Operators of large office and campus networks run modular switches: one chassis with many plug-in modules. They need a supervisor engine, the one-slot module that controls the chassis, keeps the routing tables and switches packets between the other modules. A technician exchanges it from the front, with the switch live and without tools. It has no fan or mains supply; the chassis gives it air and 42 V.

A memory card in the front must not be ejected by accident. The seams to the modules above and below must be closed against radio leakage. This is a premium product: reliability comes before price.

The maker assembles electronics and works sheet metal. Its moulds open in one straight pull, without slides, and its film dies cannot cut webs under 3 mm.

| Item | Target or limit |
|---|---|
| Yearly volume | 20,000 |
| Slot pitch | 40.6 mm |
| Front width; face to backplane | 388.6 mm; 414 mm |
| Chassis guides | take flat edges, 365 mm across, up to 2 mm thick |
| Chassis lips beside the slot | 2.3 mm thick, starting 183.5 mm from the middle |
| Chassis threads | 6-32, 376 mm apart |
| Backplane mating force | up to 590 N, over the last 5 mm |
| Force of each hand | at most 100 N |
| Mass | at most 6.5 kg with optics |
| Supply | 42 V, at most 400 W |
| Chassis air | 28 l/s, side to side, 0 to 40 °C |
| Chip temperature | at most 105 °C |
| Front ports | 2 X2, 2 SFP, 1 RJ45 uplink, 1 RJ45 console, USB A, USB B, CompactFlash |

## Design

**Getting 590 N past two hands**

The backplane resists with up to 590 N, or 295 N a side. Bare hands may give 100 N each, so the module needs a mechanical advantage. The chassis threads could draw it in: 5 mm at a pitch of 0.79 mm is about six turns a side. But a spring-loaded captive screw cannot push the module out again, and turning one screw after the other skews a blade 365 mm wide. I keep the screws for locking and add two levers.

Each lever pivots 170 mm from the middle and has a claw that straddles the chassis lip. The rear tooth bears on the lip at most 15 mm from the pivot. With the hand 65 mm out, it needs 295 × 15 / (15 + 65) = 55 N. At 40° of swing the tooth already catches the lip with the blade about 10 mm out, so the 5 mm of mating lie well inside its reach. On opening, the front tooth pushes on the lip's outside.

The levers are hardened C45, 1.9 mm thick, with a bead pressed along the handle. Each turns on a shoulder rivet, and a second, identical rivet in a curved slot ends the swing at 0 and 50°. A wave washer, pressed from 1.0 to 0.6 mm, holds the lever by friction.

**What carries the boards**

I could let the main board's own edges run in the guides. Then the module below would need a separate conductive face for its radio seal to touch, and the levers would pull on glass-epoxy. So a flat tray carries everything, and the lever force goes from rivet to tray, standoffs, baseboard and connectors.

The tray's material is settled by sag. The sinks of the module below stand 1.2 mm under it. I count the tray and the 2.4 mm baseboard as bending side by side, with nothing for the standoffs that tie them together. Over 365 mm, 5.2 kg then sags 0.9 mm on 1.52 mm steel. An aluminium tray of the same thickness saves about 1.1 kg but still sags 1.4 mm. The steel tray weighs 1.75 kg, which the mass limit allows.

**Three boards in 40.6 mm**

One board has 362 × 386 mm, about 1,400 cm², ahead of the backplane connectors. The routing and forwarding circuits take 1,067 cm² as I lay them out, the sinks of the fabric, port and bus chips and the converter 210, and the ports about 120. That leaves nothing for screws or supplies. I put the routing and forwarding circuits on two cards above a baseboard, joined by stacking connectors. Each board can then be tested alone.

The height adds up as follows: standoffs 5, baseboard 2.4, spacers 17, card 2, chip 2, sink 11. That is 39.4 mm, 1.2 under the next tray. The 17 mm comes from below: the bus converter with its sink and the rails of the CompactFlash socket are both 16 mm high.

**Air from the side**

The module takes 338 W. In 28 l/s that warms the air by 338 / (1.2 × 1005 × 0.028) = 10 K. All fins therefore run from side to side. I estimate 2.6 m/s at the narrowest section.

The two fabric chips give 35 W each and sit on the baseboard behind the routing card. Sinks reaching up to 39.4 mm would need gaps 28 mm deep and 2.4 wide, a hard shape to extrude. I use sinks 15 mm high, with gaps 13 deep, and lay a sheet cover 2 mm above them, so that air which enters the fins can rise only 2 mm above them. Push pins back up the thermal adhesive on these two, the largest sinks.

The tightest chip I have worked out is the 16 W engine on the forwarding card. Its sink has 0.0085 m² of surface. At about 48 W/m²K it runs 39 K over the air between its fins. With air arriving at 50 °C and warming by 12 K on average there, it reaches about 101 °C. The 12 W bus chips stand in the exhaust of both fabric chips; their temperature is still to be worked out.

**A front that closes on its neighbours**

The faceplate is a channel of 1.21 mm steel with two ears that stop on the chassis. Its lower flange laps the tray with 12 rivets and closes the lower seam between the levers; it is split into six feet to let the link lamps' light pipes through. On the top flange sits a strip of 38 spring fingers. Their free crowns stand at 41.4 mm, and the next tray presses them down by 0.8.

The card's eject button gets a moulded guard that slides 6 mm sideways once its lock screw is loosened. The dark overlay has webs of only 0.9 mm between the X2 openings and their link lamps, too narrow for the film die, so it is laser-cut. The insulating film's web behind its rearmost hole is 2 mm, so that hole must open into the edge.

**Making and buying**

At 20,000 a year, press tools pay for the tray, faceplate, cover, finger strip and SFP cages. The tray and cover stay flat and come from galvanised coil; the faceplate is plated after bending, with reliefs at its ears. Levers are blanked, beaded, reamed, hardened and nickel-plated. Lever rivets, posts and the lock screw are cold-headed from soft steel. Sinks are extruded, sawn and anodised black. The guard is PC-ABS, shaped for one straight pull.

I buy the connectors, optics, chips, captive screws, standoffs, light pipes and washers. The uplink jack comes with its magnetics inside. The power connector has long earth and short sense contacts, so that earth makes first and power can wait until the blade is home.

**Putting it together**

Standoffs are clinched into the tray, then the insulating film, levers, washers and lever rivets go on. The finished faceplate is riveted to the tray. The populated baseboard comes forward 3 mm above the standoffs, drops onto them and moves the last 7 mm forward, so that its ports enter the faceplate. Screws and spacers hold it. The two cards press onto their connectors and are screwed down, followed by the fabric cover, the memory and the optics.

**Against the brief**

- Volume: the processes suit 20,000 a year, but capacity is not shown and tooling is not costed.
- Reliability: not shown; the life of the electrolytic capacitors in the warm air must be calculated before release.
- Pitch: met as drawn, with ears up to 40.6 mm. Sinks at 39.4 and a sag of 0.9 leave 0.3 mm; the tolerances of boards and standoffs must still be added up. The free finger strip stands 0.8 mm over it by intent.
- Width and depth: met, 388.6 and 414 mm.
- Guides, lips and threads: met. The tray is 365 mm wide and 1.52 thick, the claws fit the 2.3 mm lip, and the screws are 376 mm apart.
- Mating travel: met, about 10 mm of draw.
- Hand force: met by calculation, 55 N to seat the module and about 65 N to draw it out against the same 590 N, before friction. Friction is to be tested.
- Mass: met, 5.2 kg, which leaves 1.3 kg for further optics.
- Supply: met, 338 W or 8.05 A.
- Chassis air: enough by calculation, with a rise of 10 K; the flow through the module is to be tested.
- Chip temperature: to be tested. The estimate leaves 4 K at the 16 W engine, before its adhesive and the chip's inner resistance; if these take more, it needs a larger sink.
- Radio seal: to be tested, above all at the openings for the levers.
- Live exchange without tools: met mechanically, with knurled screws and hand levers; live switching is to be tested.
- Card protection: met; the guard covers the button until its screw is loosened.
- Ports: all nine have their places and openings. The boards carry only supply and management copper so far; the data lanes are still to be laid.

Some weak spots stay open. The levers have no latch, only washer friction; if shaking moves them, they need a detent. The right handle, when closed, stands in front of the outer X2 port's link lamp, which must be read from above; the buyer must say whether that will do. Some air passes over the fabric cover without cooling the sinks below. The lever rivets' heads clear the baseboard by only 0.38 mm, so no via may stand there. Yet one soldered leg of the USB A socket does, over the right pivot; the socket must move or its solder end flush.

design.py (build123d, millimetres) builds the pieces and their assembly, and ends with product, the parts list, where each made piece names the folder of its shop programs. Its other words: bodies: what moves as one, the first standing still; joins: how the copies of a body hold; joints: a tree, each at 0 in the pose drawn; after: joints that move first; holds_by: the pair that keeps a setting, or hand, or load; stops: copies that meet at the end of a range; order: each copy with the way it comes from, and how far; show: about six seconds of the product at work; stands: false if it is held, hung or bolted down; mounted: what a wall, door or bench holds; comes_out: pulls right out; hosted: borne by the machine named in part_of; part_of: the larger machine; yearly: how many are made in a year; spec: the ratings, loads, sizes and flows of such a product; tools: tool points with their payload. Part 1 of 2:

FILE: design.py
"""Supervisor engine: a one-slot blade for a modular switch. The face lies in y = 0, the tray's underside in z = 0."""
from math import cos, radians, sin

from build123d import *


WIDTH, DEPTH, HEIGHT = 388.6, 414, 40.6
SHEET, BEND, FILM = 1.21, 1, 0.5  # steel sheet, its inner bend radius, plastic film
FACE_BACK = FILM + SHEET
PRESS = 0.1  # what knurls and ribs stand over the holes that they are pressed into
FRONT = Plane.XZ  # sketches on it read (x, z), and its normal points out of the face

# Tray and faceplate
TRAY_T, TRAY_HALF, TRAY_REAR = 1.52, 182.5, 402  # the edges run in the chassis guides
FLANGE_HALF, FLANGE_TOP, FLANGE_DEEP, FLANGE_END = 181.7, 39, 20, 21.7
RELIEF, SKIRT_HALF, LEVER_GAP, OVERLAY_HALF, OVERLAY_TOP = 1.3, 147, 4.1, 149, 38.2
PADS, PAD_Y, PAD = (-175, -159.5, 159.5, 175), 16, (7.5, 2, 0.5)  # embossed pads, two thicknesses from the edges
TAB_X, TAB_W, TAB_PLAY = 174, 4, 0.5  # the tabs between the levers' claws and necks
FOOT_HALF, FOOT_DEEP, FOOT_GAP, RIVET_Y = 142, 15, 8.2, 9  # the lower flange laps the tray, with a gap at each link lamp
RIVET_X = (-136, -111, -86, -66.4, -47.8, -27, 7, 41, 62, 85, 106, 136)
RIVET_D, FOOT_HOLE, SINK_DEEP, CLINCH_HOLE = 3, 3.2, 0.7, 4.2
GASKET_T, GASKET_R, FINGERS, FINGER_PITCH = 0.05, 0.3, 38, 9.5
GASKET_FRONT, GASKET_FOLD, CROWN_Y, GASKET_TIP = 3.2, 0.9, 8.4, 13.4
GASKET_FOOT, SQUEEZE = 6.5, 0.8  # the taped foot is folded under the fingers, and the blade above presses them down to HEIGHT

# Boards
STANDOFF, BASE_T, CARD_T, STACK = 5, 2.4, 2, 17
BASE_TOP = STANDOFF + BASE_T
CARD_Z = BASE_TOP + STACK
CARD_TOP = CARD_Z + CARD_T
BOARD_HALF, BASE_FRONT, BASE_REAR = 181, 2.4, 404
ROUTING_FRONT, ROUTING_RIGHT, ROUTING_REAR = 12.5, 16.8, 253.5
FORWARDING_FRONT, FORWARDING_LEFT, FORWARDING_REAR = 22.2, 19, 388
SCREW_HOLE, PEG, PEG_T = 3.4, 2, 0.8  # the corners of the flat pegs bite in their holes
LEG_D, LEG_L, LEG_HOLE = 1.8, 2.2, 2  # soldered legs, which end inside the baseboard
COVER_T, COVER_REAR, COVER_HOLE, DIMPLES, DIMPLE = 0.91, 383, 3.8, [(-96, 276), (-96, 364)], (10.5, 1.5)
COVER_FRONT_SCREWS, COVER_REAR_SCREWS = [(-175, 247), (12, 247)], [(-175, 376), (23, 373)]
ROUTING_SCREWS = [(-80, 88), (12, 149), (-175, 35.5), (-86.4, 27), (12, 30)]
FORWARDING_SCREWS = [(24, 60), (24, 158), (24, 360), (98, 289), (170, 37), (170, 146), (170, 375), (137, 27)]
ROUTING_POSTS, FORWARDING_POSTS = [(-81, 226)], [(24, 265), (170, 265)]
BASE_SCREWS = [(-19, 27), (-66, 66), (74, 98), (-95, 318), (-9, 318), (-90, 382), (8, 395), (98, 382)]
ROUTING_HOLES = ROUTING_SCREWS + ROUTING_POSTS + COVER_FRONT_SCREWS
FORWARDING_HOLES = FORWARDING_SCREWS + FORWARDING_POSTS
BASE_HOLES = ROUTING_HOLES + FORWARDING_HOLES + COVER_REAR_SCREWS + BASE_SCREWS
POST_D, POST_H, THREAD_L = 6.8, 13, 6

# Front ports: x of the centres
CF_X, CF_Z, BUTTON_X, BUTTON_TRAVEL = -113.5, 21.5, -140.3, 4
CF_SLOT_Z, CF_LEGS = 20.5, [(x, y) for x in (-21.1, 21.1) for y in (9, 41)]
X2_LEGS = [(x, y) for x in (-18.2, 18.2) for y in (9, 41, 73)]
SFP_X, RJ45_X, X2_X, X2_Z, USB_B_X, USB_A_X = (-75.4, -57.4), (-38.2, 1.2), (52, 95.5), 15.4, 141.2, 162.9
# The standard sockets' pairs of pegs and shell legs in the baseboard: hole, distance apart, y
SFP_PEGS, RJ45_PEGS, RJ45_LEGS = (1.55, 9.6, 41.5), (3.25, 11.43, 10.45), (1.6, 15.5, 13.5)
USB_A_LEGS, USB_B_LEGS = (2.3, 13.14, 11.3), (2.33, 12.04, 12.3)
USB_B_Z, USB_A_Z = BASE_TOP + 5.8, BASE_TOP + 3.75
STATUS_X, STATUS_Z, LINK_X, LINK_Z = [-173.7 + 7.6 * i for i in range(4)], 10.5, (*SFP_X, RJ45_X[0], *X2_X), 4
STATUS_D, LINK_D, PIPE_L, RESET = 2.4, 2, 9.5, (-141.8, BASE_TOP + 4)
CAPTIVE_X, CAPTIVE_Z, FERRULE_D, CAPTIVE_TRAVEL = 188, 20.5, 6.4, 4.5
LOCK, GUIDE_DROP, GUARD_TRAVEL, GUARD_FLOOR, GUARD_DRAFT = (-154, 28.4), 7.2, 6, 1.5, 2  # the guard slides off the eject button
LOCK_D, LOCK_H, LOCK_SLOT = 5.4, 11, (0.8, 1.2)

# SFP cage: the standard's inside of 14 x 8.95 x 48.8
CAGE_W, CAGE_H, CAGE_L, CAGE_T, CAGE_R, CAGE_Y, CAGE_FLOOR = 14, 8.95, 48.8, 0.25, 0.5, -1, 34
SFP_CARD_Z = 2.75  # the middle of an SFP module's card, over its underside
CAGE_GAP, CAGE_SILL = 0.6, 1.1  # room in the faceplate: for the fingers, and below for the latch tongue
CAGE_PIN, CAGE_SHOULDER, CAGE_HOLE, CAGE_SLIT = 0.8, 2, 1.05, 0.4
CAGE_PINS = [(side, y) for side in (-1, 1) for y in (6, 36, 41)] + [(1, 21)]
CAGE_FINGER_W, CAGE_FINGER_X, CAGE_FINGER_Z = 3.2, (-3.6, 0, 3.6), 4.7
CAGE_FINGER = [(11.6, 0), (11, 0), (2.1, 0.9), (0.15, 0.4)]  # y and outward bow; the faceplate presses the crown in by 0.3
TONGUE_W, TONGUE_L, TONGUE_SLIT, WINDOW, WINDOW_Y, LIP_L, LIP_ANGLE = 5, 11, 0.6, 2.9, 3.8, 1.2, 30
LEAF_ROOT, LEAF_Z, LEAF_END, LEAF_R = 43, (0.4, 8.5), 0.3, 1  # two kick-out leaves close the back
NOSE_X, NOSE_Y, NOSE_Z = 2.1, 46.2, 5.9  # a seated module presses their noses back by 1.3, at 15 N in all

# Ejector levers, about the left one's pivot
PIVOT_X, PIVOT_Y, LEVER_T, LEVER_SWING = 170, 7.5, 1.9, 50  # for a chassis lip 2.3 thick that begins at x = 183.5
HANDLE_W, HANDLE_Y, HANDLE_END, NECK_X, NECK_R = 9.5, -17.5, 85, 13.3, 6
BEAD_R, BEAD_ROOT, BEAD_SLOPE = 3.8, 1.4, 50
PIVOT_HOLE, SHOULDER_D, TAIL_D, WASHER_GAP, RIVET_HEAD = 6.35, 6.2, 5, 0.6, (10, 0.6)
WASHER_D, WASHER_BORE, WASHER_T, WASHER_FREE = 12, 6.4, 0.3, 1
STOP_R, STOP_ANGLE, STOP_SLOT, STOP_SHORT = 18.5, 50, 6.75, 0.55  # a second rivet in a curved slot; the last angle takes up its play

# Heat sinks: length along the fins, fins, pitch, height
FIN, SINK_BASE, CHIP_H, CONVERTER_H = 1.2, 2, 2, 5
SMALL, MEDIUM, LONG = (30.5, 10, 3.2, 11), (38, 11, 3.7, 11), (52, 27, 3.35, 11)
FABRIC, PIN_HOLE = (70, 28, 3.6, 15), 3.2
SINK_PINS = [(way * 24, way * 10.5 * FABRIC[2]) for way in (-1, 1)]  # each push pin stands in place of a fin

# Chips under sinks: side, watts, places
# The boards carry their supply and management copper, and no data lanes
PROCESSOR = 27, 11, [(-117, 159.5), (-35, 159.5)]
TABLE_CHIP = 27, 9, [(75.3, 37.5), (114.7, 37.5), (75.3, 70.8), (114.7, 70.8), (158.5, 57.3), (158.5, 105.3), (158.5, 206)]
BRIDGE_CHIP = 35, 16, [(86, 206)]
LOOKUP_CHIP = 40, 30, [(103, 131.5)]
PORT_CHIP = 35, 14, [(-15, 212), (74, 135)]
BUS_CHIP = 35, 12, [(60, 335), (135, 335)]
FABRIC_CHIP = 40, 35, [(-140, 318), (-50, 318)]
BUS_CONVERTER = 23, 11, [(-145, 175)]

# Connectors, modules and can capacitors
ROUTING_STACKS, FORWARDING_STACKS, STACK_SIZE = [(-80, 198)], [(62, 268), (134, 268)], (56, 10)
PLUG_H = 4
BACKPLANE_Y, WAFER_PITCH, BACKPLANE_H = 388.5, 2, 15.8
FABRIC_ROW, BUS_ROW, POWER_X, GUIDE_X = (-83, 77), (100, 72), -168.5, 24.3  # x of the centre, wafers
MEMORY, MEMORY_SIZE = [(-127.6, 21.9), (-35.5, 21.9)], (67.6, 38.1, 20)  # places; 200-contact SO-DIMM: width, length, contact edge to notches
BOOT, BOOT_SIZE = [(-133, 245), (-26.7, 245)], (60, 31.8, 27.5)
MODULE_Z, MODULE_T, MODULE_IN = 3.2, 1, 3
CANS = [(48.5, 316), (112.5, 351.5), (123.5, 376), (151, 376), (120.5, 320)]

LOW = (Align.CENTER, Align.CENTER, Align.MIN)  # stands on z = 0
AHEAD = (Align.CENTER, Align.MIN, Align.MIN)  # stands on z = 0 and runs back from y = 0
HIGH = (Align.CENTER, Align.CENTER, Align.MAX)


def strip(plane, points, thickness, radius):
    """The section of a bent sheet, from the corners of its middle line."""
    with BuildSketch(plane) as section:
        with BuildLine():
            FilletPolyline(*points, radius=radius + thickness / 2)
        trace(line_width=thickness)
    return section.sketch


def turned(*points):
    """A round solid about z, from the (radius, z) corners of its section."""
    with BuildPart() as solid:
        with BuildSketch(Plane.XZ):
            Polygon(*points, align=None)
        revolve(axis=Axis.Z)
    return solid.part


def mirrored(half):
    return half + [(-x, y) for x, y in reversed(half)]


def ports(bay):
    """The port openings that faceplate and overlay share; bay is the size at the X2 modules."""
    with BuildSketch() as holes:
        with Locations((CF_X, CF_Z)):
            Rectangle(46.4, 8.6)
        with Locations((BUTTON_X + 1, CF_Z)):
            Rectangle(7.6, 5.8)
        with Locations(*[(x, BASE_TOP - CAGE_SILL) for x in SFP_X]):
            Rectangle(CAGE_W + 2 * (CAGE_T + CAGE_GAP), CAGE_SILL + CAGE_H + 2 * CAGE_T + CAGE_GAP, align=AHEAD[:2])
        with Locations(*[(x, BASE_TOP + 6.95) for x in RJ45_X]):
            Rectangle(16.6, 14.7)
        with Locations(*[(x, X2_Z) for x in X2_X]):
            Rectangle(*bay)
        with Locations((USB_B_X, USB_B_Z)):
            Polygon(*mirrored([(5.1, -4.5), (5.1, 2.7), (3.3, 4.5)]), align=None)
        with Locations((USB_A_X, USB_A_Z)):
            Rectangle(15.6, 8.4)
        fillet(holes.vertices(), 0.6)
    return holes.sketch


STATUS_LAMPS, LINK_LAMPS = [(x, STATUS_Z) for x in STATUS_X], [(x, LINK_Z) for x in LINK_X]
FEET = list(zip([-FOOT_HALF] + [x + FOOT_GAP / 2 for x in LINK_X], [x - FOOT_GAP / 2 for x in LINK_X] + [FOOT_HALF]))
CAPTIVES = [(-CAPTIVE_X, CAPTIVE_Z), (CAPTIVE_X, CAPTIVE_Z)]
GUIDE = (LOCK[0], LOCK[1] - GUIDE_DROP)
PIVOTS = [(-PIVOT_X, PIVOT_Y), (PIVOT_X, PIVOT_Y)]
STOPS = mirrored([(STOP_R * cos(radians(STOP_ANGLE)) - PIVOT_X, PIVOT_Y + STOP_R * sin(radians(STOP_ANGLE)))])
FACE_RIVETS = [(x, RIVET_Y) for x in RIVET_X]
TRAY_SINKS = [(x, y, RIVET_D + 0.1) for x, y in FACE_RIVETS] + [(x, y, TAIL_D + 0.1) for x, y in PIVOTS + STOPS]


# ---- Sheet pieces ----

def make_tray():
    with BuildPart() as tray:
        with BuildSketch() as plan:
            Polygon(*mirrored([(TRAY_HALF, FILM), (TRAY_HALF, TRAY_REAR - 8), (TRAY_HALF - 3, TRAY_REAR)]), align=None)
            fillet(plan.vertices(), 1.5)
            with Locations(*BASE_HOLES):
                Circle(CLINCH_HOLE / 2, mode=Mode.SUBTRACT)
        extrude(amount=TRAY_T)
        for x, y, d in TRAY_SINKS:
            with Locations(Plane((x, y, 0), z_dir=(0, 0, -1))):
                CounterSinkHole(d / 2, d / 2 + SINK_DEEP, counter_sink_angle=90)
    return tray.part


def make_insulator():
    with BuildPart() as film:
        with BuildSketch() as plan:
            Polygon(*mirrored([(143, 18), (143, 43), (176, 43), (176, TRAY_REAR - 2)]), align=None)
            fillet(plan.vertices(), 2)
            with Locations(*BASE_HOLES):
                Circle(3, mode=Mode.SUBTRACT)
        extrude(amount=FILM)
    return film.part


def make_faceplate():
    mid, top, low = FILM + SHEET / 2, FLANGE_TOP - SHEET - BEND, TRAY_T + SHEET + BEND
    ear, tab, hem = FLANGE_HALF + RELIEF, (TAB_X - TAB_W / 2, TAB_X + TAB_W / 2), TRAY_T + 0.1
    with BuildPart() as plate:
        with BuildSketch(FRONT.offset(-FILM)) as web:
            Polygon(*mirrored([(SKIRT_HALF, hem), (SKIRT_HALF, LEVER_GAP), (tab[0], LEVER_GAP), (tab[0], hem), (tab[1], hem),
                               (tab[1], LEVER_GAP), (WIDTH / 2, LEVER_GAP), (WIDTH / 2, HEIGHT), (ear, HEIGHT), (ear, top - 1),
                               (FLANGE_HALF, top - 1), (FLANGE_HALF, top)]), align=None)
            fillet([v for v in web.vertices() if abs(v.X) > ear + 1 or v.Y > top + 1], 1)
            for left, right in FEET:
                with Locations(((left + right) / 2, low + 1)):
                    Rectangle(right - left + 2 * RELIEF, low, align=HIGH[1:], mode=Mode.SUBTRACT)
                    Rectangle(right - left, 1, align=HIGH[1:])
            add(ports((37, 14)), mode=Mode.SUBTRACT)
            for places, d in ((CAPTIVES, FERRULE_D), (STATUS_LAMPS, STATUS_D), (LINK_LAMPS, LINK_D), ([RESET], 2), ([LOCK], CLINCH_HOLE), ([GUIDE], 3)):
                with Locations(*places):
                    Circle(d / 2, mode=Mode.SUBTRACT)
        extrude(amount=-SHEET)
        extrude(strip(Plane.YZ, [(mid, top - 1), (mid, FLANGE_TOP - SHEET / 2), (4, FLANGE_TOP - SHEET / 2)], SHEET, BEND), FLANGE_HALF, both=True)
        with BuildSketch(Plane.XY.offset(FLANGE_TOP)) as flange:
            Polygon(*mirrored([(FLANGE_HALF, 4), (FLANGE_HALF, FLANGE_END), (167, FLANGE_END), (165, FLANGE_DEEP)]), align=None)
            fillet(flange.vertices().group_by(Axis.Y)[-1], 2)
            with Locations((74, FLANGE_DEEP + 5)):
                Circle(7.5, mode=Mode.SUBTRACT)
        extrude(amount=-SHEET)
        for z, mode in ((FLANGE_TOP, Mode.ADD), (FLANGE_TOP - SHEET, Mode.SUBTRACT)):
            with BuildSketch(Plane.XY.offset(z)):
                with Locations(*[(x, PAD_Y) for x in PADS]):
                    RectangleRounded(PAD[0] + 2 * PAD[2], PAD[1] + 2 * PAD[2], 2 * PAD[2])
            extrude(amount=PAD[2], taper=45, mode=mode)
        for left, right in FEET:
            extrude(strip(Plane.YZ.offset(left), [(mid, low + 1), (mid, TRAY_T + SHEET / 2), (FOOT_DEEP, TRAY_T + SHEET / 2)], SHEET, BEND),
                    right - left, dir=(1, 0, 0))
        with Locations(*[(x, y, TRAY_T) for x, y in FACE_RIVETS]):
            Cylinder(FOOT_HOLE / 2, SHEET, align=LOW, mode=Mode.SUBTRACT)
    return plate.part


def make_overlay():
    with BuildPart() as film:
        with BuildSketch(FRONT):
            Polygon(*mirrored([(OVERLAY_HALF, 0), (OVERLAY_HALF, LEVER_GAP), (WIDTH / 2, LEVER_GAP), (WIDTH / 2, HEIGHT),
                               (FLANGE_HALF + RELIEF, HEIGHT), (FLANGE_HALF + RELIEF, OVERLAY_TOP)]), align=None)
            add(ports((40.6, 18.4)), mode=Mode.SUBTRACT)
            with Locations((-WIDTH / 2, CAPTIVE_Z), (WIDTH / 2, CAPTIVE_Z)):
                SlotCenterToCenter(WIDTH - 2 * CAPTIVE_X, 13.4, mode=Mode.SUBTRACT)
            for places, d in ((STATUS_LAMPS, STATUS_D + 0.6), (LINK_LAMPS, LINK_D + 0.6), ([RESET], 2), ([LOCK, GUIDE], 3.6)):
                with Locations(*places):
                    Circle(d / 2, mode=Mode.SUBTRACT)
        extrude(amount=-FILM)
    return film.part


GASKET_LINE = [(GASKET_FRONT + GASKET_FOOT, GASKET_T / 2), (GASKET_FRONT, GASKET_T / 2), (GASKET_FRONT, GASKET_FOLD),
               (CROWN_Y, HEIGHT + SQUEEZE - FLANGE_TOP - GASKET_T / 2), (GASKET_TIP, GASKET_T / 2)]
FINGER_X = [(i - (FINGERS - 1) / 2) * FINGER_PITCH for i in range(FINGERS)]
SLIT, SLIT_END, EYE_D, EYE_Y = 0.4, 4, 1.6, 7


def make_gasket():
    fold, crown = [Vector(0, *point) for point in GASKET_LINE[2:4]]
    eye = fold + (crown - fold) * (EYE_Y - fold.Y) / (crown.Y - fold.Y)
    with BuildPart() as gasket:
        extrude(strip(Plane.YZ, GASKET_LINE, GASKET_T, GASKET_R), FINGERS * FINGER_PITCH / 2, both=True)
        with BuildSketch(Plane.XY.offset(-1)):
            with Locations(*[(x + FINGER_PITCH / 2, 0) for x in FINGER_X[:-1]], *[(x, EYE_Y) for x in FINGER_X]):
                Rectangle(SLIT, GASKET_TIP + 1, align=AHEAD[:2])
        extrude(amount=4, mode=Mode.SUBTRACT)
        with Locations(*[Plane(eye + (x, 0, 0), z_dir=Vector(1, 0, 0).cross(crown - fold)) for x in FINGER_X]):
            Cylinder(EYE_D / 2, 1, mode=Mode.SUBTRACT)
        with Locations((0, SLIT_END, 0)):  # the foot stays whole
            Box(FINGERS * FINGER_PITCH, GASKET_FRONT + GASKET_FOOT - SLIT_END, GASKET_T, align=AHEAD)
    return gasket.part


def make_cover():
    left, right, front = -BOARD_HALF - 1, FORWARDING_LEFT - 1, ROUTING_REAR + 0.5
    with BuildPart() as cover:
        with BuildSketch() as plan:
            Polygon((left, 241), (-169, 241), (-169, front), (6.5, front), (6.5, 241), (right, 241), (right, 367.5), (28.5, 367.5),
                    (28.5, COVER_REAR), (left, COVER_REAR), align=None)
            fillet(plan.vertices(), 3)
            with Locations(*COVER_FRONT_SCREWS, *COVER_REAR_SCREWS):
                Circle(COVER_HOLE / 2, mode=Mode.SUBTRACT)
        extrude(amount=COVER_T)
        for z, mode in ((0, Mode.ADD), (COVER_T, Mode.SUBTRACT)):
            with Locations(*[(x, y, z) for x, y in DIMPLES]):
                Cone(DIMPLE[0] / 2, DIMPLE[0] / 2 + DIMPLE[1], DIMPLE[1], align=HIGH, mode=mode)
    return cover.part


def make_sfp_cage():
    t, side, roof, back = CAGE_T, (CAGE_W + CAGE_T) / 2, CAGE_H + 1.5 * CAGE_T, CAGE_L + CAGE_T / 2
    finger = extrude(strip(Plane.YZ, CAGE_FINGER, t, LEAF_R), CAGE_FINGER_W / 2, both=True)
    lip = (LIP_L - LIP_L * cos(radians(LIP_ANGLE)), t / 2 - LIP_L * sin(radians(LIP_ANGLE)))
    with BuildPart() as cage:
        extrude(strip(FRONT, [(-side, t + CAGE_R), (-side, roof), (side, roof), (side, 0)], t, CAGE_R), -LEAF_ROOT)
        extrude(strip(FRONT, [(-side, 1), (-side, t / 2), (side - t, t / 2)], t, CAGE_R), -CAGE_FLOOR)
        with Locations((0, 0, roof - t / 2)):
            Box(CAGE_W - 2 * CAGE_R, CAGE_L, t, align=AHEAD)
        with Locations((-side - t, CAGE_PINS[0][1], 0)):  # the floor gives way to the first pin
            Box(side + t - TONGUE_W / 2, CAGE_SHOULDER + 2 * CAGE_SLIT, t + CAGE_R + CAGE_SLIT, align=(Align.MIN, *LOW[1:]), mode=Mode.SUBTRACT)
        with Locations(*[(sign * side, y, 0) for sign, y in CAGE_PINS]):
            Box(t, CAGE_SHOULDER, 2, align=LOW)
            Box(t, CAGE_PIN, LEG_L, align=HIGH)
        with BuildSketch():  # the latch tongue, with a window for the module's post and a lip that leads it in
            with GridLocations(TONGUE_W + TONGUE_SLIT, 0, 2, 1):
                Rectangle(TONGUE_SLIT, TONGUE_L, align=AHEAD[:2])
            Rectangle(TONGUE_W, 2, align=AHEAD[:2])
            with Locations((0, WINDOW_Y)):
                Rectangle(WINDOW, WINDOW)
        extrude(amount=t, mode=Mode.SUBTRACT)
        extrude(strip(Plane.YZ, [(2, t / 2), (LIP_L, t / 2), lip], t, LEAF_R), TONGUE_W / 2, both=True)
        with Locations(*[(x, 0, roof) for x in CAGE_FINGER_X], *[Pos(sign * side, 0, CAGE_FINGER_Z) * Rot(0, sign * 90, 0) for sign in (-1, 1)]):
            Box(CAGE_FINGER_W + 2 * CAGE_SLIT, CAGE_FINGER[0][0], 1, align=(*AHEAD[:2], Align.CENTER), mode=Mode.SUBTRACT)
            add(finger)
        for sign in (-1, 1):  # the kick-out leaves; their noses reach over the connector
            for low, high, end in ((LEAF_Z[0], NOSE_Z - CAGE_SLIT, [(LEAF_END, back)]), (LEAF_Z[0], LEAF_Z[1], [(NOSE_X + 2, back)]),
                                   (NOSE_Z, LEAF_Z[1], [(NOSE_X, back), (NOSE_X, NOSE_Y)])):
                line = [(sign * x, y) for x, y in ((side, LEAF_ROOT), (side, back), *end)]
                extrude(strip(Plane.XY.offset(low), line, t, LEAF_R), high - low, dir=(0, 0, 1))
    return cage.part

def bead(crown, root):
    """The ridge along a lever's handle, on z = 0, from the radii of its crown and its roots."""
    half, high = (crown + root) * sin(radians(BEAD_SLOPE)), (crown + root) * (1 - cos(radians(BEAD_SLOPE)))
    start, end = (NECK_X, HANDLE_Y + NECK_R), (HANDLE_END - HANDLE_W / 2, HANDLE_Y)
    with BuildSketch(Plane.XZ) as flank:
        with BuildLine():
            top = CenterArc((0, high - crown), crown, 90, -BEAD_SLOPE)
            TangentArc(top @ 1, (half, 0), tangent=top % 1)
            Polyline((half, 0), (0, 0), (0, high))
        make_face()
    section = flank.sketch + mirror(flank.sketch, Plane.YZ)
    knee = Pos(NECK_X + NECK_R, HANDLE_Y) * Rot(0, 0, 90)
    with BuildPart() as ridge:
        revolve(Pos(start) * section, Axis((NECK_X + NECK_R, start[1], 0), (0, 0, 1)), 90)
        extrude(knee * section, end[0] - NECK_X - NECK_R, dir=(1, 0, 0))
        revolve(Pos(start) * flank.sketch, Axis((*start, 0), (0, 0, 1)), 180)
        revolve(Pos(end) * Rot(0, 0, -90) * flank.sketch, Axis((*end, 0), (0, 0, 1)), 180)
    return ridge.part


def lever_plan():
    """The claw straddles the chassis lip. The notch beside the hub clears the faceplate's tab, and the slot behind it ends the swing."""
    hub, shut, open_ = 5.7, PIVOT_X - TAB_X - TAB_W / 2 - TAB_PLAY, PIVOT_X - TAB_X + TAB_W / 2 + TAB_PLAY
    outer, inner, front = NECK_X - HANDLE_W / 2, NECK_X + HANDLE_W / 2, HANDLE_Y - HANDLE_W / 2
    swing = radians(LEVER_SWING)
    flank = lambda x: (x, (open_ - x * cos(swing)) / sin(swing))
    corners = [(flank(outer), 2), ((outer, front), NECK_R + HANDLE_W / 2), ((HANDLE_END, front), 4), ((HANDLE_END, front + HANDLE_W), 4),
               ((inner, front + HANDLE_W), 1.2), ((inner, -1), 6),
               ((18.5, 19.5), 6), ((5.5, 26), 10), ((-9.5, 24), 6), ((-9.5, 5), 3), ((-16, 0.5), 1.5), ((-16, -3.5), 1),
               ((-11.2, -3.5), 1), ((-11.2, -9), 1), ((-16, -9), 1.5), ((-16, -13.5), 2), ((shut, -13.5), 3), ((shut, -3), 1),
               ((-hub * 0.4, -hub), 2), (flank(3.2), 1)]
    with BuildSketch() as plan:
        Polygon(*[place for place, _ in corners], align=None)
        for place, radius in corners:
            fillet(plan.vertices().sort_by_distance((*place, 0))[0], radius)
        Circle(PIVOT_HOLE / 2, mode=Mode.SUBTRACT)
        with BuildLine(mode=Mode.PRIVATE) as way:
            CenterArc((0, 0), STOP_R, STOP_ANGLE + STOP_SHORT, LEVER_SWING - 2 * STOP_SHORT)
        SlotArc(way.edge(), STOP_SLOT, mode=Mode.SUBTRACT)
    return plan.sketch


def make_left_lever():
    with BuildPart() as lever:
        extrude(lever_plan(), LEVER_T, dir=(0, 0, 1))
        add(Pos(0, 0, LEVER_T) * bead(BEAD_R, BEAD_ROOT))
        add(bead(BEAD_R - LEVER_T, BEAD_ROOT + LEVER_T), mode=Mode.SUBTRACT)
    return lever.part


def make_right_lever():
    return mirror(make_left_lever(), Plane.YZ)


# ---- Headed and moulded pieces ----

RIVET_NECK = TRAY_T + LEVER_T + WASHER_GAP
RIVET_R, RIVET_TOP = RIVET_HEAD[0] / 2, RIVET_NECK + RIVET_HEAD[1]
RIVET_BODY = [(TAIL_D / 2, TRAY_T), (SHOULDER_D / 2, TRAY_T), (SHOULDER_D / 2, RIVET_NECK), (RIVET_R, RIVET_NECK), (RIVET_R, RIVET_TOP - 0.3),
              (RIVET_R - 0.3, RIVET_TOP), (0, RIVET_TOP)]


def make_lever_rivet():  # as set, its tail spread in the tray's countersink
    return turned((0, 0), (TAIL_D / 2 + SINK_DEEP, 0), (TAIL_D / 2, SINK_DEEP), *RIVET_BODY)


def screw_profile(d, high, long):
    """A tall round head on an M3 shank."""
    return [(0, -long), (1.15, -long), (1.5, 0.35 - long), (1.5, 0), (d / 2, 0), (d / 2, high - 0.4), (d / 2 - 0.4, high), (0, high)]


CROSS = [(x * c - y * s, x * s + y * c) for c, s in ((1, 0), (0, 1), (-1, 0), (0, -1)) for x, y in ((2, -0.45), (2, 0.45), (0.6, 0.6))]
CROSS_DEEP = 2


def cross_recess(z):
    with BuildPart() as recess:
        with BuildSketch(Plane.XY.offset(z)):
            Polygon(*CROSS, align=None)
        extrude(amount=-CROSS_DEEP)
    return recess.part


def make_post():
    with BuildPart() as post:
        add(turned(*screw_profile(POST_D, POST_H, THREAD_L)))
        add(cross_recess(POST_H), mode=Mode.SUBTRACT)
    return post.part


def make_lock_screw():
    with BuildPart() as screw:
        add(turned(*screw_profile(LOCK_D, LOCK_H, THREAD_L)))
        with Locations((0, 0, LOCK_H)):
            Box(LOCK_D, *LOCK_SLOT, align=HIGH, mode=Mode.SUBTRACT)
    return screw.part


def guard_shape(x0, x1, y0, y1, drop, corner):
    """A drafted block under the guard's ramp, lowered by drop."""
    with BuildPart() as block:
        with BuildSketch():
            with Locations(((x0 + x1) / 2, (y0 + y1) / 2)):
                RectangleRounded(x1 - x0, y1 - y0, corner)
        extrude(amount=12, taper=GUARD_DRAFT)
        with BuildSketch(Plane.XZ) as ramp:
            Polygon((-8, -1), (20, -1), (20, 11 - drop), (13.5, 11 - drop), (6, 6 - drop), (-8, 6 - drop), align=None)
            fillet([v for v in ramp.vertices() if 0 < v.X < 15], 4)
        extrude(amount=15, both=True, mode=Mode.INTERSECT)
    return block.part


def guard_outside():
    with BuildPart() as block:
        add(guard_shape(-5, 16.8, -12.2, 5, 0, 2.5))
        walls = block.faces().filter_by(lambda face: abs(face.normal_at().Z) < 0.1)
        fillet(walls.edges().filter_by(lambda edge: edge.bounding_box().min.Z > 5), 0.8)
    return block.part


def guard_hollow():
    """The room for the card's eject button, open to the right."""
    with BuildPart() as room:
        add(guard_shape(10.4, 15.2, -10.6, 3.4, 2.2, 1))
        with BuildSketch():
            with Locations((15, CF_Z - LOCK[1])):
                Rectangle(8, 6)
        extrude(amount=5.2, taper=GUARD_DRAFT)
    return room.part


def make_guard():
    slots = [(GUARD_TRAVEL / 2, 0), (GUARD_TRAVEL / 2, -GUIDE_DROP)]
    with BuildPart() as guard:
        add(guard_outside())
        add(guard_hollow(), mode=Mode.SUBTRACT)
        for z, wide in ((0, 3.2), (GUARD_FLOOR, LOCK_D + 0.3)):
            with BuildSketch(Plane.XY.offset(z)):
                with Locations(*slots):
                    SlotCenterToCenter(GUARD_TRAVEL, wide)
            extrude(amount=10, taper=-0.6, mode=Mode.SUBTRACT)
    return guard.part


# ---- Heat sinks: the fins run along x, with the chassis air ----

def make_sink(length, fins, pitch, height):
    with BuildPart() as sink:
        with BuildSketch(Plane.YZ) as section:
            Rectangle((fins - 1) * pitch + FIN, SINK_BASE, align=AHEAD[:2])
            with GridLocations(pitch, 0, fins, 1):
                Rectangle(FIN, height, align=AHEAD[:2])
            fillet([v for v in section.vertices() if v.Y > 1], 0.4)
        extrude(amount=length / 2, both=True)
    return sink.part


def make_small_sink():
    return make_sink(*SMALL)


def make_medium_sink():
    return make_sink(*MEDIUM)


def make_long_sink():
    return make_sink(*LONG)


def make_fabric_sink():
    with BuildPart() as sink:
        add(make_sink(*FABRIC))
        with Locations(*[(0, y, SINK_BASE) for _, y in SINK_PINS]):
            Box(FABRIC[0], FABRIC[2], FABRIC[3], align=LOW, mode=Mode.SUBTRACT)
        with Locations(*SINK_PINS):
            Hole(PIN_HOLE / 2)
    return sink.part


# ---- Boards ----

def row_pegs(wafers):
    return [(s * (wafers - 1) * WAFER_PITCH / 2, 2) for s in (-1, 1)]


BLOCK_PEGS = [(0, 2), (0, 12)]
PEGS = [(x + u, BACKPLANE_Y + v) for x, pegs in ((FABRIC_ROW[0], row_pegs(FABRIC_ROW[1])), (BUS_ROW[0], row_pegs(BUS_ROW[1])),
                                                (POWER_X, BLOCK_PEGS), (GUIDE_X, BLOCK_PEGS)) for u, v in pegs]
CAGE_HOLES = [(x + sign * (CAGE_W + CAGE_T) / 2, CAGE_Y + y) for x in SFP_X for sign, y in CAGE_PINS]
LEG_HOLES = [(x + u, y) for x, legs in ((CF_X, CF_LEGS), (X2_X[0], X2_LEGS), (X2_X[1], X2_LEGS)) for u, y in legs]
SOCKET_HOLES = [([(x + sign * apart / 2, y) for x in xs for sign in (-1, 1)], d) for xs, (d, apart, y) in
                ((SFP_X, SFP_PEGS), (RJ45_X, RJ45_PEGS), (RJ45_X, RJ45_LEGS), ([USB_A_X], USB_A_LEGS), ([USB_B_X], USB_B_LEGS))]
PUSH_PINS = [(x + u, y + v) for x, y in FABRIC_CHIP[2] for u, v in SINK_PINS]


def make_board(corners, thickness, *holes):
    with BuildPart() as board:
        with BuildSketch() as plan:
            Polygon(*corners, align=None)
            fillet(plan.vertices(), 1)
            for places, d in holes:
                with Locations(*places):
                    Circle(d / 2, mode=Mode.SUBTRACT)
        extrude(amount=thickness, dir=(0, 0, 1))
    return board.part


def make_baseboard():  # notched for the link lamps' pipes and the cages' tongues
    notches = [(x + u, y) for x in LINK_X for u, y in ((-3.1, BASE_FRONT), (-3.1, PIPE_L + 0.5), (3.1, PIPE_L + 0.5), (3.1, BASE_FRONT))]
    return make_board([(-BOARD_HALF, BASE_FRONT), *notches, (BOARD_HALF, BASE_FRONT), (BOARD_HALF, BASE_REAR), (-BOARD_HALF, BASE_REAR)],
                      BASE_T, (BASE_HOLES, SCREW_HOLE), (PEGS, PEG), (CAGE_HOLES, CAGE_HOLE), (LEG_HOLES, LEG_HOLE), (PUSH_PINS, PIN_HOLE), *SOCKET_HOLES)


def make_routing_card():
    return make_board([(-BOARD_HALF, ROUTING_FRONT), (ROUTING_RIGHT, ROUTING_FRONT), (ROUTING_RIGHT, ROUTING_REAR), (-BOARD_HALF, ROUTING_REAR)],
                      CARD_T, (ROUTING_HOLES, SCREW_HOLE))


def make_forwarding_card():
    return make_board([(FORWARDING_LEFT, FORWARDING_FRONT), (BOARD_HALF, FORWARDING_FRONT), (BOARD_HALF, FORWARDING_REAR), (29.5, FORWARDING_REAR),
                       (29.5, 366.5), (FORWARDING_LEFT, 366.5)], CARD_T, (FORWARDING_HOLES, SCREW_HOLE))


# ---- Bought fasteners ----

def make_tube(outside, bore, high):
    return turned((bore / 2, 0), (outside / 2, 0), (outside / 2, high), (bore / 2, high))


def make_screw():
    with BuildPart() as screw:
        add(turned((0, -6), (1.15, -6), (1.5, -5.64), (1.5, 0), (2.8, 0), (2.8, 1.1), (2.4, 1.9), (1.6, 2.4), (0, 2.4)))
        add(cross_recess(3.2).scale(0.75), mode=Mode.SUBTRACT)
    return screw.part


def make_spacer(high):
    with BuildPart() as spacer:
        with BuildSketch():
            RegularPolygon(2.5, 6, major_radius=False)
        extrude(amount=high)
        Cylinder(1.5, THREAD_L, align=HIGH)
        with Locations((0, 0, high)):
            Hole(1.5, 7)
    return spacer.part


def make_wave_washer():  # the ring that its wave fills, pressed down from WASHER_FREE by the rivet's head
    return make_tube(WASHER_D, WASHER_BORE, WASHER_GAP)


def make_face_rivet():  # as set: an anvil backs the head, and the tail is spun into the tray from below
    r, grip = RIVET_D / 2, TRAY_T + SHEET
    return turned((0, 0), (r + SINK_DEEP, 0), (r, SINK_DEEP), (r, grip), (3, grip), (3, grip + 0.8), (0, grip + 0.8))


def make_push_pin():
    r, seat = PIN_HOLE / 2 - 0.1, CHIP_H + SINK_BASE
    return turned((0, -BASE_T - 2.4), (1, -BASE_T - 2.4), (r + 0.5, -BASE_T), (r, -BASE_T), (r, seat), (2.2, seat), (2.2, seat + 6), (2.5, seat + 6),
                  (2.5, seat + 7.5), (0, seat + 7.5))


def make_clinch_nut():
    return turned((1.5, -0.9), ((CLINCH_HOLE + PRESS) / 2, -0.9), ((CLINCH_HOLE + PRESS) / 2, 0), (3.15, 0), (3.15, 1.5), (1.5, 1.5))


def make_stud():
    return turned((0, 0), (1.5 + PRESS / 2, 0), (1.5 + PRESS / 2, SHEET), (1.5, SHEET), (1.5, 4.64), (1.15, 5), (0, 5))


def make_ferrule():  # the unit's spring and retaining flare are left out
    shank = (FERRULE_D + PRESS) / 2
    return turned((1.8, -SHEET), (shank, -SHEET), (shank, 0), (3.6, 0), (3.6, 9.5), (1.8, 9.5))


def make_captive_screw():  # 6-32 UNC; it goes 4.3 into the chassis
    seat = 9.5 + CAPTIVE_TRAVEL
    with BuildPart() as screw:
        add(turned((0, -1), (1.35, -1), (1.75, -0.6), (1.75, seat), (3.7, seat), (3.7, 7.5), (5.2, 7.5), (5.65, 8), (5.65, 15.8), (5, 16.5),
                   (3.7, 16.5), (3.7, 16), (3.4, 16), (3.2, 16.5), (0, 16.5)))
        with PolarLocations(5.7, 36):
            Box(0.5, 0.5, 15, rotation=(0, 0, 45), align=LOW, mode=Mode.SUBTRACT)
        add(cross_recess(16.5), mode=Mode.SUBTRACT)
    return screw.part


def make_light_pipe(d, mitre):
    head, ribs, rod = d / 2 + 0.25, (d + PRESS) / 2, d / 2
    with BuildPart() as pipe:
        add(turned((0, 0), (head, 0), (head, -FILM), (ribs, -FILM), (ribs, -FACE_BACK), (rod, -FACE_BACK - 0.5), (rod, -PIPE_L), (0, -PIPE_L)))
        if mitre:  # takes the light from a lamp below it
            split(bisect_by=Plane((0, -1, -PIPE_L), z_dir=(0, -1, 1)))
    return pipe.part


# ---- Bought connectors, modules and chips ----
# The shells' panel fingers are drawn as the faceplate presses them; free, they stand 0.4 further out

def make_blocks(*blocks, legs=()):
    """A bought part's outline, as blocks (width, depth, height, x, front y, bottom z); a negative width is a hollow."""
    with BuildPart() as part:
        for wide, deep, high, *place in blocks:
            with Locations(tuple(place)):
                Box(abs(wide), deep, high, align=AHEAD, mode=Mode.ADD if wide > 0 else Mode.SUBTRACT)
        for place in legs:
            with Locations(place):
                Cylinder(LEG_D / 2, LEG_L, align=HIGH)
    return part.part


def make_chip(side, high=CHIP_H):
    return make_blocks((side, side, high, 0, -side / 2, 0))


def make_rj45():  # RJ45 jack: opening 11.9 x 6.8, latch slots 6.3 and 4.06, catch 2.4 behind the face
    return make_blocks((16, 21, 13.5, 0, 0, 0), (2, 4, 0.8, -3.2, 0, 13.5), (2, 4, 0.8, 3.2, 0, 13.5), (16.6, 4, 2, 0, 0, 3), (16.6, 4, 2, 0, 0, 8.5),
                       (-11.9, 11, 6.8, 0, 0, 3.4), (-6.3, 11, 1.5, 0, 0, 1.9), (-4.06, 2.4, 1.4, 0, 0, 0.5), (-6.3, 8.6, 1.4, 0, 2.4, 0.5))


def make_sfp_connector():  # SFP host connector: 11.2 x 9.2 x 5.4, slot 9.4 x 1.3, level with the card of a module that lies on the cage's floor
    return make_blocks((11.2, 9.2, 5.4, 0, 0, 0), (-9.4, 6, 1.3, 0, 0, CAGE_T + SFP_CARD_Z - 1.3 / 2))


def make_usb_a():  # USB A: opening 12.5 x 5.1
    return make_blocks((14.5, 14, 7.5, 0, 0, 0), (15.6, 1.2, 3, 0, 0, 2.25), (7, 1.2, 8.4, 0, 0, -0.45), (-12.5, 9, 5.1, 0, 0, 1.45), (11.2, 8.5, 1.8, 0, 0.5, 4.1))


def make_usb_b():  # USB B: opening 8.45 x 7.8
    with BuildPart() as socket:
        add(make_blocks((12, 16, 11, 0, 0, 0), *[(0.8, 0.3, 5, x, -0.3, 2) for x in (-5.6, 5.6)]))
        with BuildSketch(FRONT):
            with Locations((0, USB_B_Z - BASE_TOP)):
                Polygon(*mirrored([(4.22, -3.9), (4.22, 2.4), (2.72, 3.9)]), align=None)
                Rectangle(5.6, 3.2, mode=Mode.SUBTRACT)
        extrude(amount=-9, mode=Mode.SUBTRACT)
    return socket.part


def make_card_socket():  # CompactFlash Type II: card 42.8 x 5, between open rails behind a funnel
    z, slot, rod = CF_Z - BASE_TOP, CF_SLOT_Z - BASE_TOP, BUTTON_X - CF_X
    with BuildPart() as socket:
        add(make_blocks((45.6, 4, 7.8, 0, 0, z - 3.9), (46.4, 2, 3, 0, FILM, z - 1.5), *[(3, 2, 8.6, x, FILM, z - 4.3) for x in range(-18, 19, 9)],
                        (45.6, 42, slot + 2.9, 0, 4, 0), (8, 28, 5, rod, 10, slot - 2.5), (-43.2, 36, 5.2, 0, 0, slot - 2.6), (-39, 32, 9, 0, 4, slot),
                        (-39, 42, slot - 4, 0, 4, 0), (-3.2, 11 + BUTTON_TRAVEL, 3.2, rod, 10, slot - 1.6), legs=CF_LEGS))
        for y, mid, size in ((0, z, (44.6, 7.2)), (3.5, slot, (43.2, 5.2))):
            with BuildSketch(FRONT.offset(-y)):
                with Locations((0, mid)):
                    Rectangle(*size)
        loft(mode=Mode.SUBTRACT)
    return socket.part


def make_eject_button():
    return make_blocks((5, 9, 5, 0, -4.5, -2.5), (3, 16.5, 3, 0, 4.5, CF_SLOT_Z - CF_Z - 1.5))


def make_x2_frame():  # X2 guide for a module 36 x 13: a gasketed hoop on the faceplate, low rails that let the air across, a 70-contact socket
    z = X2_Z - BASE_TOP
    return make_blocks((40.4, 3.3, z + 7.6, 0, FACE_BACK, 0), (40.4, 81, z - 3, 0, 5, 0), (40.4, 8.8, z, 0, 77.2, 0),
                       (-36.3, 77.2, 13.2, 0, 0, z - 6.55), (-32, 72.2, z, 0, 5, 0), (-29.6, 5.5, 1.2, 0, 77.2, z - 3.6),
                       *[(1, 72.2, 1.2, x, 5, z - 4.2) for x in (-17.65, 17.65)], legs=X2_LEGS)


def make_x2_module():  # X2 module with an SC duplex port at 12.7
    with BuildPart() as module:
        add(make_blocks((36, 76.5, 13, 0, FILM, -6.5), (29.2, 5, 1, 0, 77, -3.5), (25, 14.3, 9.6, 0, -14.3, -4.8),
                        *[(-36, 2.6, 4.5, 0, y, 2) for y in range(8, 73, 4)], *[(-1, 73, 1.6, x, 4, -4.4) for x in (-17.5, 17.5)]))
        with BuildSketch(FRONT.offset(-FILM)):
            RectangleRounded(40, 17.8, 1.5)
        extrude(amount=5.5)
        fillet(faces().filter_by(Axis.Y).sort_by(Axis.Y)[1].outer_wire().edges(), 0.6)
        with Locations((-18, -5, 0), (18, -5, 0)):  # the seam between the shell's halves
            Box(4, 1.4, 0.3, mode=Mode.SUBTRACT)
        with Locations((0, -14.3, 0)):  # and between the two ports
            Box(0.8, 0.8, 9.6, mode=Mode.SUBTRACT)
        with BuildSketch(FRONT.offset(14.3)):
            with GridLocations(12.7, 0, 2, 1):
                Rectangle(9.2, 7.4)
                with Locations((0, 4)):
                    Rectangle(2.2, 1.6)
        extrude(amount=-9, mode=Mode.SUBTRACT)
    return module.part


def make_x2_sleeve():
    with BuildPart() as sleeve:
        for start, long, size in ((5, 5, (31.6, 12)), (10, 4, (33.6, 13.4))):
            with BuildSketch(FRONT.offset(start)):
                RectangleRounded(*size, 1.6)
                Rectangle(25, 9.6, mode=Mode.SUBTRACT)
            extrude(amount=long)
        with Locations((0, -12, 0)), GridLocations(33.6, 0, 2, 1), Locations((0, 0, 6.7), (0, 0, -6.7)):
            Box(3.2, 4, 2.4, mode=Mode.SUBTRACT)
    return sleeve.part


def make_backplane_row(wafers):
    wide, deep = wafers * WAFER_PITCH, DEPTH - BACKPLANE_Y
    with BuildPart() as row:
        add(make_blocks((wide, deep - 0.6, BACKPLANE_H - 1, 0, 0.6, 0)))
        with Locations((0, deep - 9.5, BACKPLANE_H - 1), (0, deep - 3, BACKPLANE_H - 1)):
            with GridLocations(WAFER_PITCH, 0, wafers, 1):
                Box(1.1, 5.5, 1.6, align=LOW)
        with Locations(*row_pegs(wafers)):
            Box(PEG, PEG_T, 2, align=HIGH)
    return row.part


def make_stiffener(wafers):
    with BuildPart() as stiffener:
        add(make_blocks((wafers * WAFER_PITCH, 12.5, 0.8, 0, 0, BACKPLANE_H - 1), (wafers * WAFER_PITCH, 0.6, BACKPLANE_H - 3, 0, 0, 2)))
        with Locations((0, 8, BACKPLANE_H - 1)):
            with GridLocations(WAFER_PITCH, 0, wafers, 1):
                Box(0.7, 1.6, 0.8, align=LOW, mode=Mode.SUBTRACT)
    return stiffener.part


def make_guide_block(wide, high):  # its funnel takes a guide pin of the backplane
    with BuildPart() as block:
        Box(wide, DEPTH - BACKPLANE_Y, high, align=AHEAD)
        with Locations(*BLOCK_PEGS):
            Box(PEG, PEG_T, 2, align=HIGH)
        with Locations(Plane((0, DEPTH - BACKPLANE_Y, 11), z_dir=(0, 1, 0))):
            CounterSinkHole(1.6, 3, 16, 60)
    return block.part


def make_stack_socket():
    wide, deep = STACK_SIZE
    return make_blocks((wide, deep, STACK - PLUG_H, 0, -deep / 2, 0), (4 - wide, deep - 4, 3.2, 0, 2 - deep / 2, STACK - PLUG_H - 3.2))


def make_stack_plug():
    wide, deep = STACK_SIZE
    return make_blocks((wide, deep, PLUG_H, 0, -deep / 2, -PLUG_H), (wide - 4.4, deep - 4.4, 3, 0, 2.2 - deep / 2, -PLUG_H - 3))

def make_module_socket(wide, _, notch):  # a latch on each arm springs into the module's notch
    top, arm = MODULE_Z + MODULE_T + 1, notch - MODULE_IN + 1.5
    with BuildPart() as socket:
        add(make_blocks((wide + 5, 6 + arm, top, 0, -6, 0), (2 - wide, arm, top, 0, 0, 0), (-wide - 0.2, arm, top, 0, 0, MODULE_Z),
                        (-wide - 0.2, MODULE_IN, MODULE_T, 0, -MODULE_IN, MODULE_Z)))
        with Locations((0, notch - MODULE_IN, MODULE_Z)):
            with GridLocations(wide + 1, 0, 2, 1):
                Cylinder(1, MODULE_T + 1, align=LOW)
                with Locations((0, -1, MODULE_T + 0.1)):  # its lip holds the module down
                    Cylinder(2, 0.9, align=LOW)
    return socket.part


def make_module(wide, long, notch, tongue=0):
    with BuildPart() as module:
        add(make_blocks((wide, long, MODULE_T, 0, -MODULE_IN, MODULE_Z), (52, long - MODULE_IN + tongue, MODULE_T, 0, 0, MODULE_Z)))
        with Locations((0, notch - MODULE_IN, MODULE_Z)):
            with GridLocations(wide + 1, 0, 2, 1):
                Cylinder(1.05, MODULE_T, align=LOW, mode=Mode.SUBTRACT)
    return module.part


def make_flash_header():
    return make_blocks((48.5, 39, 4.6, 0, 10, 0), (PRESS - 42.8, 28.4, 3.3, 0, 20.6, 0.8), (-41.8, 25, 5, 0, 24, 0))


def make_flash_card():  # CompactFlash Type I
    return make_blocks((42.8, 36.4, 3.3, 0, 20.6, 0.8))


def make_can():
    return turned((0, 0), (5, 0), (5, 1.2), (4.6, 1.7), (5, 2.2), (5, 10), (4.5, 10.5), (3.6, 10.5), (3.6, 10.2), (0, 10.2))


def on(z, places):
    return [Pos(x, y, z) for x, y in places]


def facing(places, y=0):
    return [Pos(x, y, z) * FRONT.location for x, z in places]


if __name__ == "__main__":
    screw, small, medium, module_chip = make_screw(), make_small_sink(), make_medium_sink(), make_blocks((20, 13, 1.2, 0, 0, 0))
    at_ports = lambda xs, y: [Pos(x, y, BASE_TOP) for x in xs]
    uplink, console = at_ports(RJ45_X, -0.5)
    boot = [Pos(x, y, CARD_TOP) * Rot(0, 0, 180) for x, y in BOOT]
    on_module = lambda x, y: Pos(x, y, MODULE_Z + MODULE_T)
    copies = lambda places, piece: [place * piece for place in places]
    rear = lambda x: Pos(x, BACKPLANE_Y, BASE_TOP)
    assembly = Compound(children=[
        make_tray(),  # Tray-1
        *copies(on(0, BASE_HOLES), make_tube(CLINCH_HOLE + PRESS, 3, STANDOFF)),  # Standoff
        Pos(0, 0, TRAY_T) * make_insulator(),  # Insulator-1
        make_faceplate(),  # Faceplate-1
        *copies(on(0, FACE_RIVETS), make_face_rivet()),  # Faceplate rivet
        make_overlay(),  # Overlay-1
        Pos(0, 0, FLANGE_TOP) * make_gasket(),  # EMI gasket-1
        Pos(*PIVOTS[0], TRAY_T) * make_left_lever(),  # Left lever-1
        Pos(*PIVOTS[1], TRAY_T) * make_right_lever(),  # Right lever-1
        *copies(on(TRAY_T + LEVER_T, PIVOTS), make_wave_washer()),  # Wave washer
        *copies(on(0, PIVOTS + STOPS), make_lever_rivet()),  # Lever rivet
        *copies(facing(CAPTIVES, FILM), make_ferrule()),  # Ferrule
        *copies(facing(CAPTIVES, FILM), make_captive_screw()),  # Captive screw
        *copies(facing(STATUS_LAMPS), make_light_pipe(STATUS_D, True)),  # Status light pipe
        *copies(facing(LINK_LAMPS), make_light_pipe(LINK_D, False)),  # Link light pipe
        Pos(LOCK[0], FACE_BACK, LOCK[1]) * Rot(-90, 0, 0) * make_clinch_nut(),  # Clinch nut-1
        facing([GUIDE], FACE_BACK)[0] * make_stud(),  # Guide stud-1
        facing([LOCK])[0] * make_guard(),  # Card guard-1
        facing([LOCK], -GUARD_FLOOR)[0] * make_lock_screw(),  # Lock screw-1
        Pos(0, 0, STANDOFF) * make_baseboard(),  # Baseboard-1
        *copies(at_ports(SFP_X, CAGE_Y + 38.4), make_sfp_connector()),  # SFP connector
        *copies(at_ports(SFP_X, CAGE_Y), make_sfp_cage()),  # SFP cage
        uplink * make_rj45(),  # Uplink jack-1
        console * make_rj45(),  # RJ45 jack-1
        Pos(USB_B_X, FACE_BACK + 0.3, BASE_TOP) * make_usb_b(),  # USB B socket-1
        Pos(USB_A_X, 1, BASE_TOP) * make_usb_a(),  # USB A socket-1
        Pos(CF_X, 0, BASE_TOP) * make_card_socket(),  # Card socket-1
        Pos(BUTTON_X, 0, CF_Z) * make_eject_button(),  # Eject button-1
        *copies(at_ports(X2_X, 0), make_x2_frame()),  # X2 frame
        *copies([Pos(x, 0, X2_Z) for x in X2_X], make_x2_module()),  # X2 module
        *copies([Pos(x, 0, X2_Z) for x in X2_X], make_x2_sleeve()),  # X2 sleeve
        rear(FABRIC_ROW[0]) * make_backplane_row(FABRIC_ROW[1]),  # Fabric connector-1
        rear(FABRIC_ROW[0]) * make_stiffener(FABRIC_ROW[1]),  # Fabric stiffener-1
        rear(BUS_ROW[0]) * make_backplane_row(BUS_ROW[1]),  # Bus connector-1
        rear(BUS_ROW[0]) * make_stiffener(BUS_ROW[1]),  # Bus stiffener-1
        rear(POWER_X) * make_guide_block(15.5, 18),  # Power connector-1
        rear(GUIDE_X) * make_guide_block(7, 15.6),  # Guide socket-1
        *copies(on(BASE_TOP, ROUTING_STACKS + FORWARDING_STACKS), make_stack_socket()),  # Stack socket
        *copies(on(BASE_TOP, FABRIC_CHIP[2]), make_chip(FABRIC_CHIP[0])),  # Fabric chip
        *copies(on(BASE_TOP, PORT_CHIP[2]), make_chip(PORT_CHIP[0])),  # Port chip
        *copies(on(BASE_TOP, BUS_CHIP[2]), make_chip(BUS_CHIP[0])),  # Bus chip
        *copies(on(BASE_TOP, BUS_CONVERTER[2]), make_chip(BUS_CONVERTER[0], CONVERTER_H)),  # Bus converter
        *copies(on(BASE_TOP + CHIP_H, FABRIC_CHIP[2]), make_fabric_sink()),  # Fabric sink
        *copies(on(BASE_TOP, PUSH_PINS), make_push_pin()),  # Push pin
        *copies(on(BASE_TOP + CHIP_H, PORT_CHIP[2] + BUS_CHIP[2]) + on(BASE_TOP + CONVERTER_H, BUS_CONVERTER[2]) + on(CARD_TOP + CHIP_H, BRIDGE_CHIP[2]), medium),  # Medium sink
        *copies(on(CARD_TOP + CHIP_H, PROCESSOR[2] + TABLE_CHIP[2]), small),  # Small sink
        *copies(on(BASE_TOP, ROUTING_HOLES + FORWARDING_HOLES), make_spacer(STACK)),  # Card spacer
        *copies(on(BASE_TOP, COVER_REAR_SCREWS), make_spacer(STACK + CARD_T)),  # Cover spacer
        *copies(on(CARD_Z, ROUTING_STACKS + FORWARDING_STACKS), make_stack_plug()),  # Stack plug
        Pos(0, 0, CARD_Z) * make_routing_card(),  # Routing card-1
        *copies(on(CARD_TOP, PROCESSOR[2]), make_chip(PROCESSOR[0])),  # Processor
        *copies(on(CARD_TOP, MEMORY), make_module_socket(*MEMORY_SIZE)),  # Memory socket
        *copies(on(CARD_TOP, MEMORY), make_module(*MEMORY_SIZE)),  # Memory module
        *copies([place * on_module(0, 11) for place in on(CARD_TOP, MEMORY)], module_chip),  # Memory chip
        *copies(boot, make_module_socket(*BOOT_SIZE)),  # Boot socket
        boot[0] * make_module(*BOOT_SIZE, tongue=21),  # Flash adapter-1
        boot[0] * on_module(0, 0) * make_flash_header(),  # Flash header-1
        boot[0] * on_module(0, 0) * make_flash_card(),  # Flash card-1
        boot[1] * make_module(*BOOT_SIZE),  # Boot module-1
        *copies([boot[1] * on_module(x, 13) for x in (-16.5, 12.5)], module_chip),  # Boot chip
        Pos(0, 0, CARD_Z) * make_forwarding_card(),  # Forwarding card-1
        *copies(on(CARD_TOP, TABLE_CHIP[2]), make_chip(TABLE_CHIP[0])),  # Table chip
        *copies(on(CARD_TOP, BRIDGE_CHIP[2]), make_chip(BRIDGE_CHIP[0])),  # Bridge chip
        *copies(on(CARD_TOP, LOOKUP_CHIP[2]), make_chip(LOOKUP_CHIP[0])),  # Lookup chip
        *copies(on(CARD_TOP + CHIP_H, LOOKUP_CHIP[2]), make_long_sink()),  # Long sink
        *copies(on(CARD_TOP, CANS), make_can()),  # Can capacitor
        Pos(0, 0, CARD_TOP) * make_cover(),  # Fabric cover-1
        *copies(on(CARD_TOP, ROUTING_POSTS + FORWARDING_POSTS), make_post()),  # Post
        *copies(on(BASE_TOP, BASE_SCREWS), screw),  # Board screw
        *copies(on(CARD_TOP, ROUTING_SCREWS + FORWARDING_SCREWS), screw),  # Card screw
        *copies(on(CARD_TOP + COVER_T, COVER_FRONT_SCREWS + COVER_REAR_SCREWS), screw),  # Cover screw
    ])


def made(folder, material, finish, **more):
    return {"folder": folder, "material": material, "finish": finish, **more}


def bought(name, finish, grams, **more):
    return {"bought": name, "finish": finish, "grams": grams, **more}


def each(name, first, last=None):
    """Copies 1 to first, or first to last."""
    return [f"{name}-{i}" for i in (range(first, last + 1) if last else range(1, first + 1))]


def put(names, way=(0, 0, 1), travel=45):
    return {"put": names, "from": way, "travel": travel}


def joined(names, to, how):
    return [[name, to, how] for name in names]


def paired(names, others, how):
    return [[name, other, how] for name, other in zip(names, others)]
